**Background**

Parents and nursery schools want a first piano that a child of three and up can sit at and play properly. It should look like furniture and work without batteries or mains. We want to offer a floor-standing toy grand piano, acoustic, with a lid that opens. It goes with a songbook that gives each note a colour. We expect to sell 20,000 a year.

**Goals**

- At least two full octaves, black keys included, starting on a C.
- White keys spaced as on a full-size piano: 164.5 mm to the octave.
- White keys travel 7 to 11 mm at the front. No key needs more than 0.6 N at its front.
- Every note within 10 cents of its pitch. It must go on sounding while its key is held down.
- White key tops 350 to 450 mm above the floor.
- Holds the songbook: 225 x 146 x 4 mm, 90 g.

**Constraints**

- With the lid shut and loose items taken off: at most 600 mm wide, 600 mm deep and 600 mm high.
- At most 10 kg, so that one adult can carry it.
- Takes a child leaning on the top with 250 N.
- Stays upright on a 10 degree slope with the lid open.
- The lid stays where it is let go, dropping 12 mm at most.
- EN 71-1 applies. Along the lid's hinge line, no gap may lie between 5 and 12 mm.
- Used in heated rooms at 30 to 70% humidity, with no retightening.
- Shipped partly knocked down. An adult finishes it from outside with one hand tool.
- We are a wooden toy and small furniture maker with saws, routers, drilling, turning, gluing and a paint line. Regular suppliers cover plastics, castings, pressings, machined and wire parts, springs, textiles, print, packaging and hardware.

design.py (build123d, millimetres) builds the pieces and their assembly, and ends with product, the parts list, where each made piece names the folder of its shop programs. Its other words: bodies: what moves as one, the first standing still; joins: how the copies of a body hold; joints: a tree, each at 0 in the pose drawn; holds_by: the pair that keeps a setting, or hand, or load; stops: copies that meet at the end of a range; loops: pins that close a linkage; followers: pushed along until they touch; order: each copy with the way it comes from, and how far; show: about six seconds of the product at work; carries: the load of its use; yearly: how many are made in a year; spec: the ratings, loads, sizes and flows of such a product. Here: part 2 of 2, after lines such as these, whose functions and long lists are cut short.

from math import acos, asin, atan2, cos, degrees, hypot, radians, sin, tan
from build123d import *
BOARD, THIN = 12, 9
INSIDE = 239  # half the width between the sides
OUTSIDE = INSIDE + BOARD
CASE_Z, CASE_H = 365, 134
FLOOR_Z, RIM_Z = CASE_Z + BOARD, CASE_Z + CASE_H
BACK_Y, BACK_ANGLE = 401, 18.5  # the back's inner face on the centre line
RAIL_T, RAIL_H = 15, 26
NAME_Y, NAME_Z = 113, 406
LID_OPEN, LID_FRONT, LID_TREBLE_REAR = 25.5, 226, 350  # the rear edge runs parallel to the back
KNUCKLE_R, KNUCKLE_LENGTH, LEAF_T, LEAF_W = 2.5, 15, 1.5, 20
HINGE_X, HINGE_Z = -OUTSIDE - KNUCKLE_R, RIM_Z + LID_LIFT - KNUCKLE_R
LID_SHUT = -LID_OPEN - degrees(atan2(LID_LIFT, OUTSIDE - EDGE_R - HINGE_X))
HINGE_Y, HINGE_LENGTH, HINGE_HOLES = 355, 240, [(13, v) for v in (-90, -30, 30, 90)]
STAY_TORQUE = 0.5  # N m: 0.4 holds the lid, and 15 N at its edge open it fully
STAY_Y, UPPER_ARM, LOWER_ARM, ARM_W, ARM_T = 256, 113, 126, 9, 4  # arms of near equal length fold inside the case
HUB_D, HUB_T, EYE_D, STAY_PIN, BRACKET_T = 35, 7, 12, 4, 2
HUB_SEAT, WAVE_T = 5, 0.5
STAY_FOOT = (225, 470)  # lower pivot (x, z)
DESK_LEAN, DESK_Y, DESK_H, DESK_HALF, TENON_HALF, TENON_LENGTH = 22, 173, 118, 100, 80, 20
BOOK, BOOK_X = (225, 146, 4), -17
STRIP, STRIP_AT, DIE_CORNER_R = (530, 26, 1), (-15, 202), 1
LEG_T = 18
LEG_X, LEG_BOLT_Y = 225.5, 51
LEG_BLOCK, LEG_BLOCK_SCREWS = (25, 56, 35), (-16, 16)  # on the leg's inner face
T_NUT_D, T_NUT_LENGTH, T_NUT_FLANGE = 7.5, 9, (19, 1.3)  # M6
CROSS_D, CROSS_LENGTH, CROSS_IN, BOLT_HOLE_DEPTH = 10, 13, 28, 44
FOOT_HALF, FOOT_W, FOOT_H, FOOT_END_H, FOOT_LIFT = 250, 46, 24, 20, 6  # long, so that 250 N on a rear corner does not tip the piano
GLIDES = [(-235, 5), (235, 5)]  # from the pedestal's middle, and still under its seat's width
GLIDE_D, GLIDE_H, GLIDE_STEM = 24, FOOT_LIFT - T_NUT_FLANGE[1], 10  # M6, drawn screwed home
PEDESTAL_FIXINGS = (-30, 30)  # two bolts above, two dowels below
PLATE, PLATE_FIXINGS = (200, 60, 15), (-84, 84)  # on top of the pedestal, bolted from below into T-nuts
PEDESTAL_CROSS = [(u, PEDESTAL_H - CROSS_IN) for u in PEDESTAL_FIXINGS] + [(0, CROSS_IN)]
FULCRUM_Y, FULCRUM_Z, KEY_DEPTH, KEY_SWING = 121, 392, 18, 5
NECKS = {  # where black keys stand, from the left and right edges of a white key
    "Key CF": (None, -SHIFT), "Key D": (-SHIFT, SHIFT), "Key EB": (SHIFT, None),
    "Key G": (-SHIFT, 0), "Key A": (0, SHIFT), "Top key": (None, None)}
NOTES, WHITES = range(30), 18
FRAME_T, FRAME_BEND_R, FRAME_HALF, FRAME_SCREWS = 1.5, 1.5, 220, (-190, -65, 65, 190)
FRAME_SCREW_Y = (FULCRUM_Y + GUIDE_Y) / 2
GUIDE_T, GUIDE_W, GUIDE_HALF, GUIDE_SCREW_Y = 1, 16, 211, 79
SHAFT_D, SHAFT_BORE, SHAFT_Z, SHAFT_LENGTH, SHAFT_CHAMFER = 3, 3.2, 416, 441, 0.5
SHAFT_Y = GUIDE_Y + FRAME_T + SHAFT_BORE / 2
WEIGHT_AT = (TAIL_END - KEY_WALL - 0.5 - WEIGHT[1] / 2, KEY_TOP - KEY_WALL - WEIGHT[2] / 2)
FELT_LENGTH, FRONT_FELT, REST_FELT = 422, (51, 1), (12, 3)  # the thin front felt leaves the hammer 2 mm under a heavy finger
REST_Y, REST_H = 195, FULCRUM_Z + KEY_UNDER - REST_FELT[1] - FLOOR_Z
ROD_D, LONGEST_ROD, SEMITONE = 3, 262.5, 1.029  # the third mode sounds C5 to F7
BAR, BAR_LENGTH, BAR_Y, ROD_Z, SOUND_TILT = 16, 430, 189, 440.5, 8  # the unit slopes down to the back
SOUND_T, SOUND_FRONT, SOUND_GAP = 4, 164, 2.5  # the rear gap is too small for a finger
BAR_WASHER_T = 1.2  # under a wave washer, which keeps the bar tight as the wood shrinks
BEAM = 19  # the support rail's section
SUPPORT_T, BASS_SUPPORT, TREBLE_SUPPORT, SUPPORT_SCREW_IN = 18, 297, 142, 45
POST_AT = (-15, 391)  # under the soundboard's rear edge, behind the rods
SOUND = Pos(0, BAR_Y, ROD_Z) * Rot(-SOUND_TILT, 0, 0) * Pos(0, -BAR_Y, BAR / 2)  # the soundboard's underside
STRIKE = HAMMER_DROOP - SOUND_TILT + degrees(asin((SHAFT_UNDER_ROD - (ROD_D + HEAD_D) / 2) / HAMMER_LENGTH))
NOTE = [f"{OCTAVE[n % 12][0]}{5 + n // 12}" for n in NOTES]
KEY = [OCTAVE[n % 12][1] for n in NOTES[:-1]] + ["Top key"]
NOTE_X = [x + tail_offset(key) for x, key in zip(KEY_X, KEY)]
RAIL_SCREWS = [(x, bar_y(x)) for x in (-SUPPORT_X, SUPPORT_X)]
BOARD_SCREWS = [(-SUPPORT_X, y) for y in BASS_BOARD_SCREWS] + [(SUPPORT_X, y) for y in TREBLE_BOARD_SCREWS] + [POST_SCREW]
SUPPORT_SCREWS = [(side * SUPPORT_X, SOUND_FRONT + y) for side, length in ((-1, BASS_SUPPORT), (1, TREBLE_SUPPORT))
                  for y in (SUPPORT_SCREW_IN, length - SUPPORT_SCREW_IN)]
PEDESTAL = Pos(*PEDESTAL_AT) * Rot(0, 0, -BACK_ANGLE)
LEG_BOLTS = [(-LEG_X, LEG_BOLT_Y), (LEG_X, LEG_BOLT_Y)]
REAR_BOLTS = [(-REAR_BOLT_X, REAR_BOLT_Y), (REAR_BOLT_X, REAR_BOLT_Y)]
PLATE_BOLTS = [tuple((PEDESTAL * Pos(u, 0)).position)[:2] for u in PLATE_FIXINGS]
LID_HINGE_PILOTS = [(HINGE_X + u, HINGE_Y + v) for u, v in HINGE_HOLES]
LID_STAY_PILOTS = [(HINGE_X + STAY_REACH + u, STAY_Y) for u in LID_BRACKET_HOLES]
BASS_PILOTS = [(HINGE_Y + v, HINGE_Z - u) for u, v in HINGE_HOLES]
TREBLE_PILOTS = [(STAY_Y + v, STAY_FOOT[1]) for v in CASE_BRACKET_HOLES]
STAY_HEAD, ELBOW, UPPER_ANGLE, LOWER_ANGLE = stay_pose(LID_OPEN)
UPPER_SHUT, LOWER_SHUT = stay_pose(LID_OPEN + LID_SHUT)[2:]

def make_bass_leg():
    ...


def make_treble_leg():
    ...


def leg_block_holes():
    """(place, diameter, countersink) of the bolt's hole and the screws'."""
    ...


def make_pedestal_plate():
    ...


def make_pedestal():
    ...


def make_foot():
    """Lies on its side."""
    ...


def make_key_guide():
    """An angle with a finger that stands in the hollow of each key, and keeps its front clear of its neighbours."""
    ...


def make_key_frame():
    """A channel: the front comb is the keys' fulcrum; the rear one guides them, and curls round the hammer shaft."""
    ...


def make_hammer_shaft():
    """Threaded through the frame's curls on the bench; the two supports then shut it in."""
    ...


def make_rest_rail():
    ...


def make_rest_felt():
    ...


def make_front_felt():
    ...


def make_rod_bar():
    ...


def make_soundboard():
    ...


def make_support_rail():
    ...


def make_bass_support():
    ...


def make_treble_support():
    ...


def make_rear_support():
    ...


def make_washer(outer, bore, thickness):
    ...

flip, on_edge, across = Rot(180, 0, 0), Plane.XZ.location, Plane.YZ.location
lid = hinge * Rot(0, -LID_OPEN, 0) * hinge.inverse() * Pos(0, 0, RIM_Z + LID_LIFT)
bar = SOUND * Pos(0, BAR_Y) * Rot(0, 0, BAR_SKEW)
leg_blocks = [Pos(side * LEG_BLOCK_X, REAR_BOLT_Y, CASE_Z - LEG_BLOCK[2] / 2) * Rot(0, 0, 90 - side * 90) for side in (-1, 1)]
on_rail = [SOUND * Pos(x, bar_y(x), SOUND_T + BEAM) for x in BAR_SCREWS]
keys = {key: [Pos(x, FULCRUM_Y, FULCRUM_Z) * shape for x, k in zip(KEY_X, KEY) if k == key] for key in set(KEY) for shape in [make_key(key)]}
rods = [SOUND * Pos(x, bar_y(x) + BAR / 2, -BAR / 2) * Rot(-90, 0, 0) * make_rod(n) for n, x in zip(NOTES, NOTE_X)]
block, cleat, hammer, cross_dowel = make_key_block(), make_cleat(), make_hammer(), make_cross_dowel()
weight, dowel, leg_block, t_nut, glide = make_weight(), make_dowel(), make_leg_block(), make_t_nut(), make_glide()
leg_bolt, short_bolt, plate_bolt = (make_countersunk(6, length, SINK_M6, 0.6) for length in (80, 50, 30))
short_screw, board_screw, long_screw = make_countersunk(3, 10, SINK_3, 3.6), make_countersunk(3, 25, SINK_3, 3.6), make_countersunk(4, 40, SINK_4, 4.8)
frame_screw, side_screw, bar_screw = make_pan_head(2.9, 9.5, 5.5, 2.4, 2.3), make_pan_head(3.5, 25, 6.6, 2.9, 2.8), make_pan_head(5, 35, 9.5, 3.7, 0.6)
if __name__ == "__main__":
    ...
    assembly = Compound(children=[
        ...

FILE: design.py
        *[lid * Pos(x, y, -LEAF_T) * flip * short_screw for x, y in LID_HINGE_PILOTS],  # Lid screw
        *[lid * Pos(x, y, -BRACKET_T) * flip * short_screw for x, y in LID_STAY_PILOTS],  # Lid screw
        *[Pos(-OUTSIDE - LEAF_T, y, z) * Rot(0, -90, 0) * short_screw for y, z in BASS_PILOTS],  # Hinge screw

        *[Pos(INSIDE - BRACKET_T, y, z) * Rot(0, -90, 0) * short_screw for y, z in TREBLE_PILOTS],  # Stay screw
        Pos(-LEG_X - LEG_T / 2, 0) * across * make_bass_leg(),  # Bass leg-1
        Pos(LEG_X - LEG_T / 2, 0) * across * make_treble_leg(),  # Treble leg-1
        *[place * leg_block for place in leg_blocks],  # Leg block
        *[place * hole * long_screw for place in leg_blocks for hole, _, _ in leg_block_holes()[1:]],  # Leg block screw
        PEDESTAL * Pos(0, 0, CASE_Z - PLATE[2] / 2) * make_pedestal_plate(),  # Pedestal plate-1
        PEDESTAL * Pos(0, LEG_T / 2, FOOT_H) * on_edge * make_pedestal(),  # Pedestal-1
        PEDESTAL * Pos(0, FOOT_W / 2) * on_edge * make_foot(),  # Foot-1
        *[Pos(x, y, CASE_Z - CROSS_IN) * across * cross_dowel for x, y in LEG_BOLTS],  # Cross dowel
        *[PEDESTAL * Pos(u, 0, FOOT_H + z) * on_edge * cross_dowel for u, z in PEDESTAL_CROSS],  # Cross dowel
        *[PEDESTAL * Pos(u, 0, FOOT_H - BOARD + 1) * dowel for u in PEDESTAL_FIXINGS],  # Dowel
        *[Pos(x, y, NAME_Z) * leg_bolt for x, y in LEG_BOLTS],  # Leg bolt
        *[Pos(x, y, FLOOR_Z) * t_nut for x, y in REAR_BOLTS + PLATE_BOLTS],  # T-nut
        *[PEDESTAL * Pos(u, v, FOOT_LIFT) * flip * t_nut for u, v in GLIDES],  # T-nut
        *[PEDESTAL * Pos(u, v) * glide for u, v in GLIDES],  # Levelling glide
        *[Pos(x, y, CASE_Z - LEG_BLOCK[2]) * flip * short_bolt for x, y in REAR_BOLTS],  # Rear leg bolt
        *[Pos(x, y, CASE_Z - PLATE[2]) * flip * plate_bolt for x, y in PLATE_BOLTS],  # Plate bolt
        *[PEDESTAL * Pos(u, 0, CASE_Z) * short_bolt for u in PEDESTAL_FIXINGS],  # Pedestal bolt
        PEDESTAL * Pos(0, 0, FOOT_LIFT) * flip * short_bolt,  # Pedestal bolt-3
        make_key_frame(),  # Key frame-1
        *[Pos(x, FRAME_SCREW_Y, FLOOR_Z + FRAME_T) * frame_screw for x in FRAME_SCREWS],  # Frame screw
        make_key_guide(),  # Key guide-1
        *[Pos(x, GUIDE_SCREW_Y, FLOOR_Z + GUIDE_T) * frame_screw for x in FRAME_SCREWS],  # Guide screw
        Pos(0, RAIL_T + FRONT_FELT[0] / 2, FLOOR_Z) * make_front_felt(),  # Front felt-1
        Pos(0, REST_Y, FLOOR_Z + REST_H / 2) * make_rest_rail(),  # Rest rail-1
        Pos(0, REST_Y, FLOOR_Z + REST_H) * make_rest_felt(),  # Rest felt-1
        *keys["Key CF"],  # Key CF
        *keys["Key D"],  # Key D
        *keys["Key EB"],  # Key EB
        *keys["Key G"],  # Key G
        *keys["Key A"],  # Key A
        *keys["Top key"],  # Top key
        *keys["Black key"],  # Black key
        *[Pos(x, FULCRUM_Y, FULCRUM_Z) * Pos(0, *WEIGHT_AT) * weight for x in NOTE_X],  # Weight
        *[Pos(x, SHAFT_Y, SHAFT_Z) * across * hammer for x in NOTE_X],  # Hammer
        Pos(0, SHAFT_Y, SHAFT_Z) * make_hammer_shaft(),  # Hammer shaft-1
        Pos(-INSIDE, 0) * across * make_bass_support(),  # Bass support-1
        Pos(INSIDE - SUPPORT_T, 0) * across * make_treble_support(),  # Treble support-1
        *[Pos(x, y, CASE_Z) * flip * long_screw for x, y in SUPPORT_SCREWS],  # Support screw
        Pos(*POST_AT, FLOOR_Z) * make_rear_support(),  # Rear support-1
        Pos(*POST_AT, CASE_Z) * flip * board_screw,  # Rear support screw-1
        SOUND * make_soundboard(),  # Soundboard-1
        bar * Pos(0, 0, SOUND_T + BEAM / 2) * make_support_rail(),  # Support rail-1
        bar * Pos(0, 0, -BAR / 2) * make_rod_bar(),  # Rod bar-1
        *[place * make_washer(15, 5.3, BAR_WASHER_T) for place in on_rail],  # Bar washer
        *[place * Pos(0, 0, BAR_WASHER_T) * make_washer(10, 5.3, WAVE_T) for place in on_rail],  # Bar wave washer
        *[place * Pos(0, 0, BAR_WASHER_T + WAVE_T) * bar_screw for place in on_rail],  # Bar screw with thread lock
        *[SOUND * Pos(x, y, SOUND_T + BEAM) * long_screw for x, y in RAIL_SCREWS],  # Rail screw

        *[SOUND * Pos(x, y, SOUND_T) * board_screw for x, y in BOARD_SCREWS],  # Soundboard screw
        rods[0],  # Rod C5-1
        rods[1],  # Rod Db5-1
        rods[2],  # Rod D5-1
        rods[3],  # Rod Eb5-1
        rods[4],  # Rod E5-1
        rods[5],  # Rod F5-1
        rods[6],  # Rod Gb5-1
        rods[7],  # Rod G5-1
        rods[8],  # Rod Ab5-1
        rods[9],  # Rod A5-1
        rods[10],  # Rod Bb5-1
        rods[11],  # Rod B5-1
        rods[12],  # Rod C6-1
        rods[13],  # Rod Db6-1
        rods[14],  # Rod D6-1
        rods[15],  # Rod Eb6-1
        rods[16],  # Rod E6-1
        rods[17],  # Rod F6-1
        rods[18],  # Rod Gb6-1
        rods[19],  # Rod G6-1
        rods[20],  # Rod Ab6-1
        rods[21],  # Rod A6-1
        rods[22],  # Rod Bb6-1
        rods[23],  # Rod B6-1
        rods[24],  # Rod C7-1
        rods[25],  # Rod Db7-1
        rods[26],  # Rod D7-1
        rods[27],  # Rod Eb7-1
        rods[28],  # Rod E7-1
        rods[29],  # Rod F7-1
    ])


def copies(name, count, first=1):
    return [f"{name}-{i}" for i in range(first, first + count)]


def put(names, way, travel):
    return {"put": [names] if isinstance(names, str) else names, "from": list(way), "travel": travel}


def made(name, material, finish):
    return {name: {"folder": name.lower().replace(" ", "_"), "material": material, "finish": finish}}


WHITE, STAY, HINGE = "#f2f2f0 paint", f"adjustable friction lid stay 240 mm, set to {STAY_TORQUE} N m", f"steel piano hinge 40 x {HINGE_LENGTH}"
KEY_COPY = [f"{key}-{KEY[:n + 1].count(key)}" for n, key in enumerate(KEY)]
HAMMERS, WEIGHTS, RODS = copies("Hammer", len(NOTES)), copies("Weight", len(NOTES)), [f"Rod {note}-1" for note in NOTE]
X, Y, Z = Vector(1, 0, 0), Vector(0, 1, 0), Vector(0, 0, 1)
UNDER_LID, UP_DESK, BEHIND = -Z.rotate(Axis.Y, -LID_OPEN), Z.rotate(Axis.X, -DESK_LEAN), Y.rotate(Axis.Z, -BACK_ANGLE)
STAY_PARTS = ["Stay lid bracket-1", "Stay upper arm-1", "Stay friction ring-1", "Stay lower arm-1", "Stay case bracket-1"]
HUB_SCREW, BAR_SCREW = "Stay hub screw with thread lock", "Bar screw with thread lock"
ALONG_RODS, OFF_BOARD, OFF_DESK = Y.rotate(Axis.X, -SOUND_TILT), Z.rotate(Axis.X, -SOUND_TILT), Z.rotate(Axis.X, 90 - DESK_LEAN)

PIECES = {}
for names, material, finish in [
    (["Bottom", "Bass side", "Treble side", "Back", "Name board", "Top", "Lid"], "poplar plywood", WHITE),  # about 450 kg/m³
    (["Front rail", "Desk", "Bass leg", "Treble leg", "Pedestal"], "MDF", WHITE),
    (["Foot", "Key block", "Ledge", "Leg block", "Pedestal plate"], "beech", WHITE),
    (["Cleat", "Rest rail", "Bass support", "Treble support", "Rear support", "Support rail"], "beech", "beech"),
    (["Soundboard"], "plywood", "plywood"),
    (NECKS, "ABS", "#f7f7f4 plastic"),
    (["Black key"], "ABS", "black plastic"),
    (["Hammer"], "acetal (POM)", "white plastic"),
    (["Key frame", "Key guide", "Weight"], "steel DC01", "zinc steel"),
    (["Hammer shaft"], "stainless steel 304", "stainless steel"),
    (["Rod bar"], "mild steel S235", "blackened steel"),
    ([f"Rod {note}" for note in NOTE], "steel C45", "blackened steel"),
    (["Front felt", "Rest felt"], "felt", "dark red felt"),
    (["Colour strip"], "card", "#d9587a paint"),  # printed with a colour for each note
]:
    for name in names:
        PIECES |= made(name, material, finish)

for names, bought in [
    (["Leg bolt"], "ISO10642 M6x80"), (["Rear leg bolt", "Pedestal bolt"], "ISO10642 M6x50"), (["Plate bolt"], "ISO10642 M6x30"), ([BAR_SCREW], "ISO7045 M5x35"),
    (["Lid screw", "Hinge screw", "Stay screw"], "WOOD 3x10"), (["Cleat screw", "Soundboard screw", "Rear support screw"], "WOOD 3x25"),
    (["Support screw", "Rail screw", "Leg block screw"], "WOOD 4x40"), (["Frame screw", "Guide screw"], "TAPPING 2.9x9.5"), (["Side screw"], "TAPPING 3.5x25"),
    (["Bar wave washer"], "DIN137 M5"),
    ([HUB_SCREW], "ISO7380 M6x12"), (["Stay wave washer"], "DIN137 M6"),  # both come with the stay
]:
    PIECES |= {name: {"bought": bought, "finish": "zinc steel"} for name in names}
PIECES |= {name[:-2]: {"bought": STAY, "material": "zinc", "finish": "nickel"} for name in STAY_PARTS}
PIECES["Stay friction ring"] |= {"material": "phenolic laminate", "finish": "black plastic"}
PIECES["Stay lower arm"]["threads"] = [{"male": False, "d": 6, "pitch": 1, "from": [0, 0, HUB_SEAT - 1], "to": [0, 0, -HUB_T]}]
PIECES |= {name: {"bought": HINGE, "material": "steel DC01", "finish": "nickel"} for name in ("Hinge case leaf", "Hinge lid leaf")}
PIECES |= {
    "Cross dowel": {"bought": f"cross dowel M6, {CROSS_D} x {CROSS_LENGTH}", "material": "mild steel S235", "finish": "nickel",
                    "threads": [{"male": False, "d": 6, "pitch": 1, "from": [0, -CROSS_D / 2, 0], "to": [0, CROSS_D / 2, 0]}]},
    "T-nut": {"bought": f"four-pronged T-nut M6 x {T_NUT_LENGTH}", "material": "steel DC01", "finish": "zinc steel",
              "threads": [{"male": False, "d": 6, "pitch": 1, "from": [0, 0, T_NUT_FLANGE[1]], "to": [0, 0, -T_NUT_LENGTH]}]},
    "Levelling glide": {"bought": f"levelling glide M6 x {GLIDE_STEM}, {GLIDE_D} mm wide", "material": "acetal (POM)", "finish": "black plastic",
                        "threads": [{"male": True, "d": 6, "pitch": 1, "from": [0, 0, GLIDE_H], "to": [0, 0, GLIDE_H + GLIDE_STEM]}]},
    "Bar washer": {"bought": "large washer DIN 9021, 5.3 x 15 x 1.2", "material": "steel DC01", "finish": "zinc steel"},
    "Dowel": {"bought": "fluted beech dowel 8 x 30", "material": "beech", "finish": "beech"},
    "Songbook": {"bought": f"printed songbook {BOOK[0]} x {BOOK[1]}", "material": "card", "finish": "#f4f4f6 paint", "grams": 90, "prop": True},
}

product = {
    "name": "Toy grand piano",
    "yearly": 20000,
    "pieces": PIECES,
    "bodies": {
        "case": ["Bottom-1"],
        "lid": ["Lid-1", "Stay lid bracket-1", "Hinge lid leaf-1", *copies("Lid screw", 6)],
        "lower arm": ["Stay lower arm-1", "Stay friction ring-1", "Stay wave washer-1", f"{HUB_SCREW}-1"],
        "upper arm": ["Stay upper arm-1"],
        **{f"key {note}": [key, weight] for note, key, weight in zip(NOTE, KEY_COPY, WEIGHTS)},
        **{f"hammer {note}": [hammer] for note, hammer in zip(NOTE, HAMMERS)},
    },
    "joins": [
        *[[a, b, "glue"] for a in ("Bass side-1", "Treble side-1") for b in ("Bottom-1", "Back-1", "Front rail-1")],
        *[["Bottom-1", b, "glue"] for b in ("Back-1", "Front rail-1", "Front felt-1", "Rest rail-1", *copies("Key block", 2))],
        *[[cleat, "Top-1", "glue"] for cleat in copies("Cleat", 2)],
        ["Leg block-1", "Bass leg-1", "glue"], ["Leg block-2", "Treble leg-1", "glue"],
        *[[nut, "Bottom-1", "press"] for nut in copies("T-nut", 4)],
        *[[nut, "Foot-1", "press"] for nut in copies("T-nut", 2, 5)],
        ["Rest felt-1", "Rest rail-1", "glue"], ["Ledge-1", "Desk-1", "glue"],
        *[[dowel, "Pedestal-1", "glue"] for dowel in copies("Dowel", 2)],
        *[[rod, "Rod bar-1", "press"] for rod in RODS],
        *[[weight, key, "glue"] for weight, key in zip(WEIGHTS, KEY_COPY)],
        *[[hammer, "Hammer shaft-1", "snap"] for hammer in HAMMERS],
        *[["Name board-1", block, "rests"] for block in copies("Key block", 2)],
        ["Desk-1", "Top-1", "rests"], ["Colour strip-1", "Top-1", "rests"],
        ["Songbook-1", "Ledge-1", "rests"], ["Songbook-1", "Desk-1", "rests"],
    ],
    "joints": [
        {"name": "lid", "type": "hinge", "on": "case", "moves": "lid", "at": [HINGE_X, HINGE_Y, HINGE_Z], "axis": list(-Y),
         "range": [LID_SHUT, 0], "holds_by": ["Stay friction ring-1", "Stay upper arm-1"]},
        {"name": "stay", "type": "hinge", "on": "case", "moves": "lower arm", "at": [STAY_FOOT[0], STAY_Y, STAY_FOOT[1]], "axis": list(-Y),
         "range": [0, LOWER_SHUT - LOWER_ANGLE]},
        {"name": "elbow", "type": "hinge", "on": "lower arm", "moves": "upper arm", "at": [ELBOW[0], STAY_Y, ELBOW[1]], "axis": list(-Y),
         "range": [UPPER_SHUT - LOWER_SHUT - UPPER_ANGLE + LOWER_ANGLE, 0]},
        # A key is no pinned hinge: its notch rocks on the comb's edge, and the weight in its tail returns it
        *[{"name": note, "type": "hinge", "on": "case", "moves": f"key {note}", "at": [x, FULCRUM_Y, FULCRUM_Z], "axis": list(X),
           "range": [0, KEY_SWING], "holds_by": "hand"} for note, x in zip(NOTE, NOTE_X)],
        *[{"name": f"hammer {note}", "type": "hinge", "on": "case", "moves": f"hammer {note}", "at": [x, SHAFT_Y, SHAFT_Z], "axis": list(X),
           "range": [0, STRIKE]} for note, x in zip(NOTE, NOTE_X)],
    ],
    "loops": [{"between": ["upper arm", "lid"], "at": [STAY_HEAD[0], STAY_Y, STAY_HEAD[1]], "axis": list(-Y)}],
    # A hammer follows its key for 26 degrees, and flies free from there to its rod
    "followers": [{"joint": f"hammer {note}", "between": [hammer, key], "toward": -1} for note, hammer, key in zip(NOTE, HAMMERS, KEY_COPY)],
    "stops": [
        {"joint": "lid", "at": LID_SHUT, "between": ["Lid-1", "Treble side-1"]},
        {"joint": "lid", "at": 0, "between": ["Stay upper arm-1", "Stay lower arm-1"]},
        *[{"joint": note, "at": at, "between": [key, felt]} for note, key in zip(NOTE, KEY_COPY)
          for at, felt in ((0, "Rest felt-1"), (KEY_SWING, "Front felt-1"))],
        *[{"joint": f"hammer {note}", "at": STRIKE, "between": [hammer, rod]} for note, hammer, rod in zip(NOTE, HAMMERS, RODS)],
    ],
    "order": [
        {"put": ["Bottom-1"]},
        put(copies("T-nut", 4), Z, 15), put("Front rail-1", -Y, 20),
        put("Bass side-1", -X, 20), put("Treble side-1", X, 20), put("Back-1", Z, CASE_H + 10),
        put(["Bass support-1", "Treble support-1", "Rear support-1", "Front felt-1", "Rest rail-1", "Key guide-1", *copies("Key block", 2)], Z, 130),
        put(copies("Support screw", 4) + ["Rear support screw-1"], -Z, 45),
        {"group": "frame", "steps": [{"put": ["Key frame-1"]}, put("Hammer shaft-1", X, SHAFT_LENGTH + 10)]},
        put("@frame", Z, 130), put(copies("Frame screw", 4) + copies("Guide screw", 4) + ["Rest felt-1"], Z, 130),
        # Black keys first: each key slides in under the hammer shaft, and drops onto its fulcrum and guide
        *[step for key, weight in sorted(zip(KEY_COPY, WEIGHTS)) for step in (
            {"group": key.lower(), "steps": [{"put": [key]}, put(weight, -Z, 20)]},
            {"put": [f"@{key.lower()}"], "path": [[0, 0, 8], [0, -35, 0], [0, 0, 110]]})],
        {"put": HAMMERS, "path": [[0, 8, 0], [0, 0, 120]]},
        {"group": "sound unit", "steps": [
            {"put": ["Rod bar-1"]}, put(RODS, -ALONG_RODS, LONGEST_ROD + 20), put("Soundboard-1", OFF_BOARD, 10),
            put("Support rail-1", OFF_BOARD, 10), put(copies("Bar washer", 5), OFF_BOARD, 10),
            put(copies("Bar wave washer", 5), OFF_BOARD, 10), put(copies(BAR_SCREW, 5), OFF_BOARD, 40)]},
        put("@sound unit", Z, 90), put(copies("Rail screw", 2) + copies("Soundboard screw", 4), OFF_BOARD, 120),
        put("Name board-1", Z, 100),
        {"group": "top", "steps": [{"put": ["Top-1"]}, put(copies("Cleat", 2), -Z, 10), put(copies("Cleat screw", 4), -Z, 30)]},
        put("@top", Z, 30), put(copies("Side screw", 2), -X, 30), put(copies("Side screw", 2, 3), X, 30),
        {"group": "lid", "steps": [
            {"put": ["Lid-1"]}, put(["Hinge lid leaf-1", "Hinge case leaf-1"], UNDER_LID, 20),
            put(STAY_PARTS, UNDER_LID, 20), put("Stay wave washer-1", -Y, 10), put(f"{HUB_SCREW}-1", -Y, 20),  # the stay comes assembled
            put(copies("Lid screw", 6), UNDER_LID, 12)]},
        put("@lid", Z, 60), put(copies("Hinge screw", 4) + copies("Stay screw", 2), -X, 30),
        *[{"group": leg.lower(), "steps": [
            {"put": [f"{leg}-1"]}, put([f"Leg block-{n}", f"Cross dowel-{n}"], inward, 20), put(copies("Leg block screw", 2, 2 * n - 1), inward, 45)]}
          for leg, n, inward in (("Bass leg", 1, X), ("Treble leg", 2, -X))],
        {"group": "pedestal", "steps": [
            {"put": ["Pedestal-1"]}, put(copies("Dowel", 2), -Z, 25), put(copies("Cross dowel", 3, 3), -BEHIND, 20),
            put("Foot-1", -Z, 20), put(copies("T-nut", 2, 5), -Z, 15), put(copies("Levelling glide", 2), -Z, 20),
            put("Pedestal bolt-3", -Z, 60), put("Pedestal plate-1", Z, 20), put(copies("Pedestal bolt", 2), Z, 60)]},
        # Legs, pedestal and desk are packed loose; the buyer fits them from outside with one hex key
        put("@bass leg", -Z, 20), put("@treble leg", -Z, 20), put("@pedestal", -Z, 20),
        put(copies("Leg bolt", 2), Z, 85), put(copies("Rear leg bolt", 2) + copies("Plate bolt", 2), -Z, 55),
        {"group": "desk", "steps": [{"put": ["Desk-1"]}, put("Ledge-1", OFF_DESK, 10)]},
        put("@desk", UP_DESK, 30), put("Colour strip-1", -X, 2 * STRIP[0]), put("Songbook-1", OFF_DESK, 100),
    ],
    "show": [
        *[{"move": {note: KEY_SWING for note in chord} | {note: 0 for note in last}, "seconds": 0.5}
          for last, chord in (((), ("C5",)), (("C5",), ("E5",)), (("E5",), ("G5",)), (("G5",), ("Bb5",)),
                              (("Bb5",), ("C6", "E6", "G6", "C7")), (("C6", "E6", "G6", "C7"), ()))],
        {"move": {"lid": LID_SHUT}, "seconds": 1.5},
        {"move": {"lid": 0}, "seconds": 1.5},
    ],
    "carries": [{"on": ["Top-1"], "newtons": 250}],
    "spec": {"use": "toy", "grams": 10000,
             "work": [{"drive": "C5", "by": "finger", "out": "hammer C5", "travel": 26}]},
}
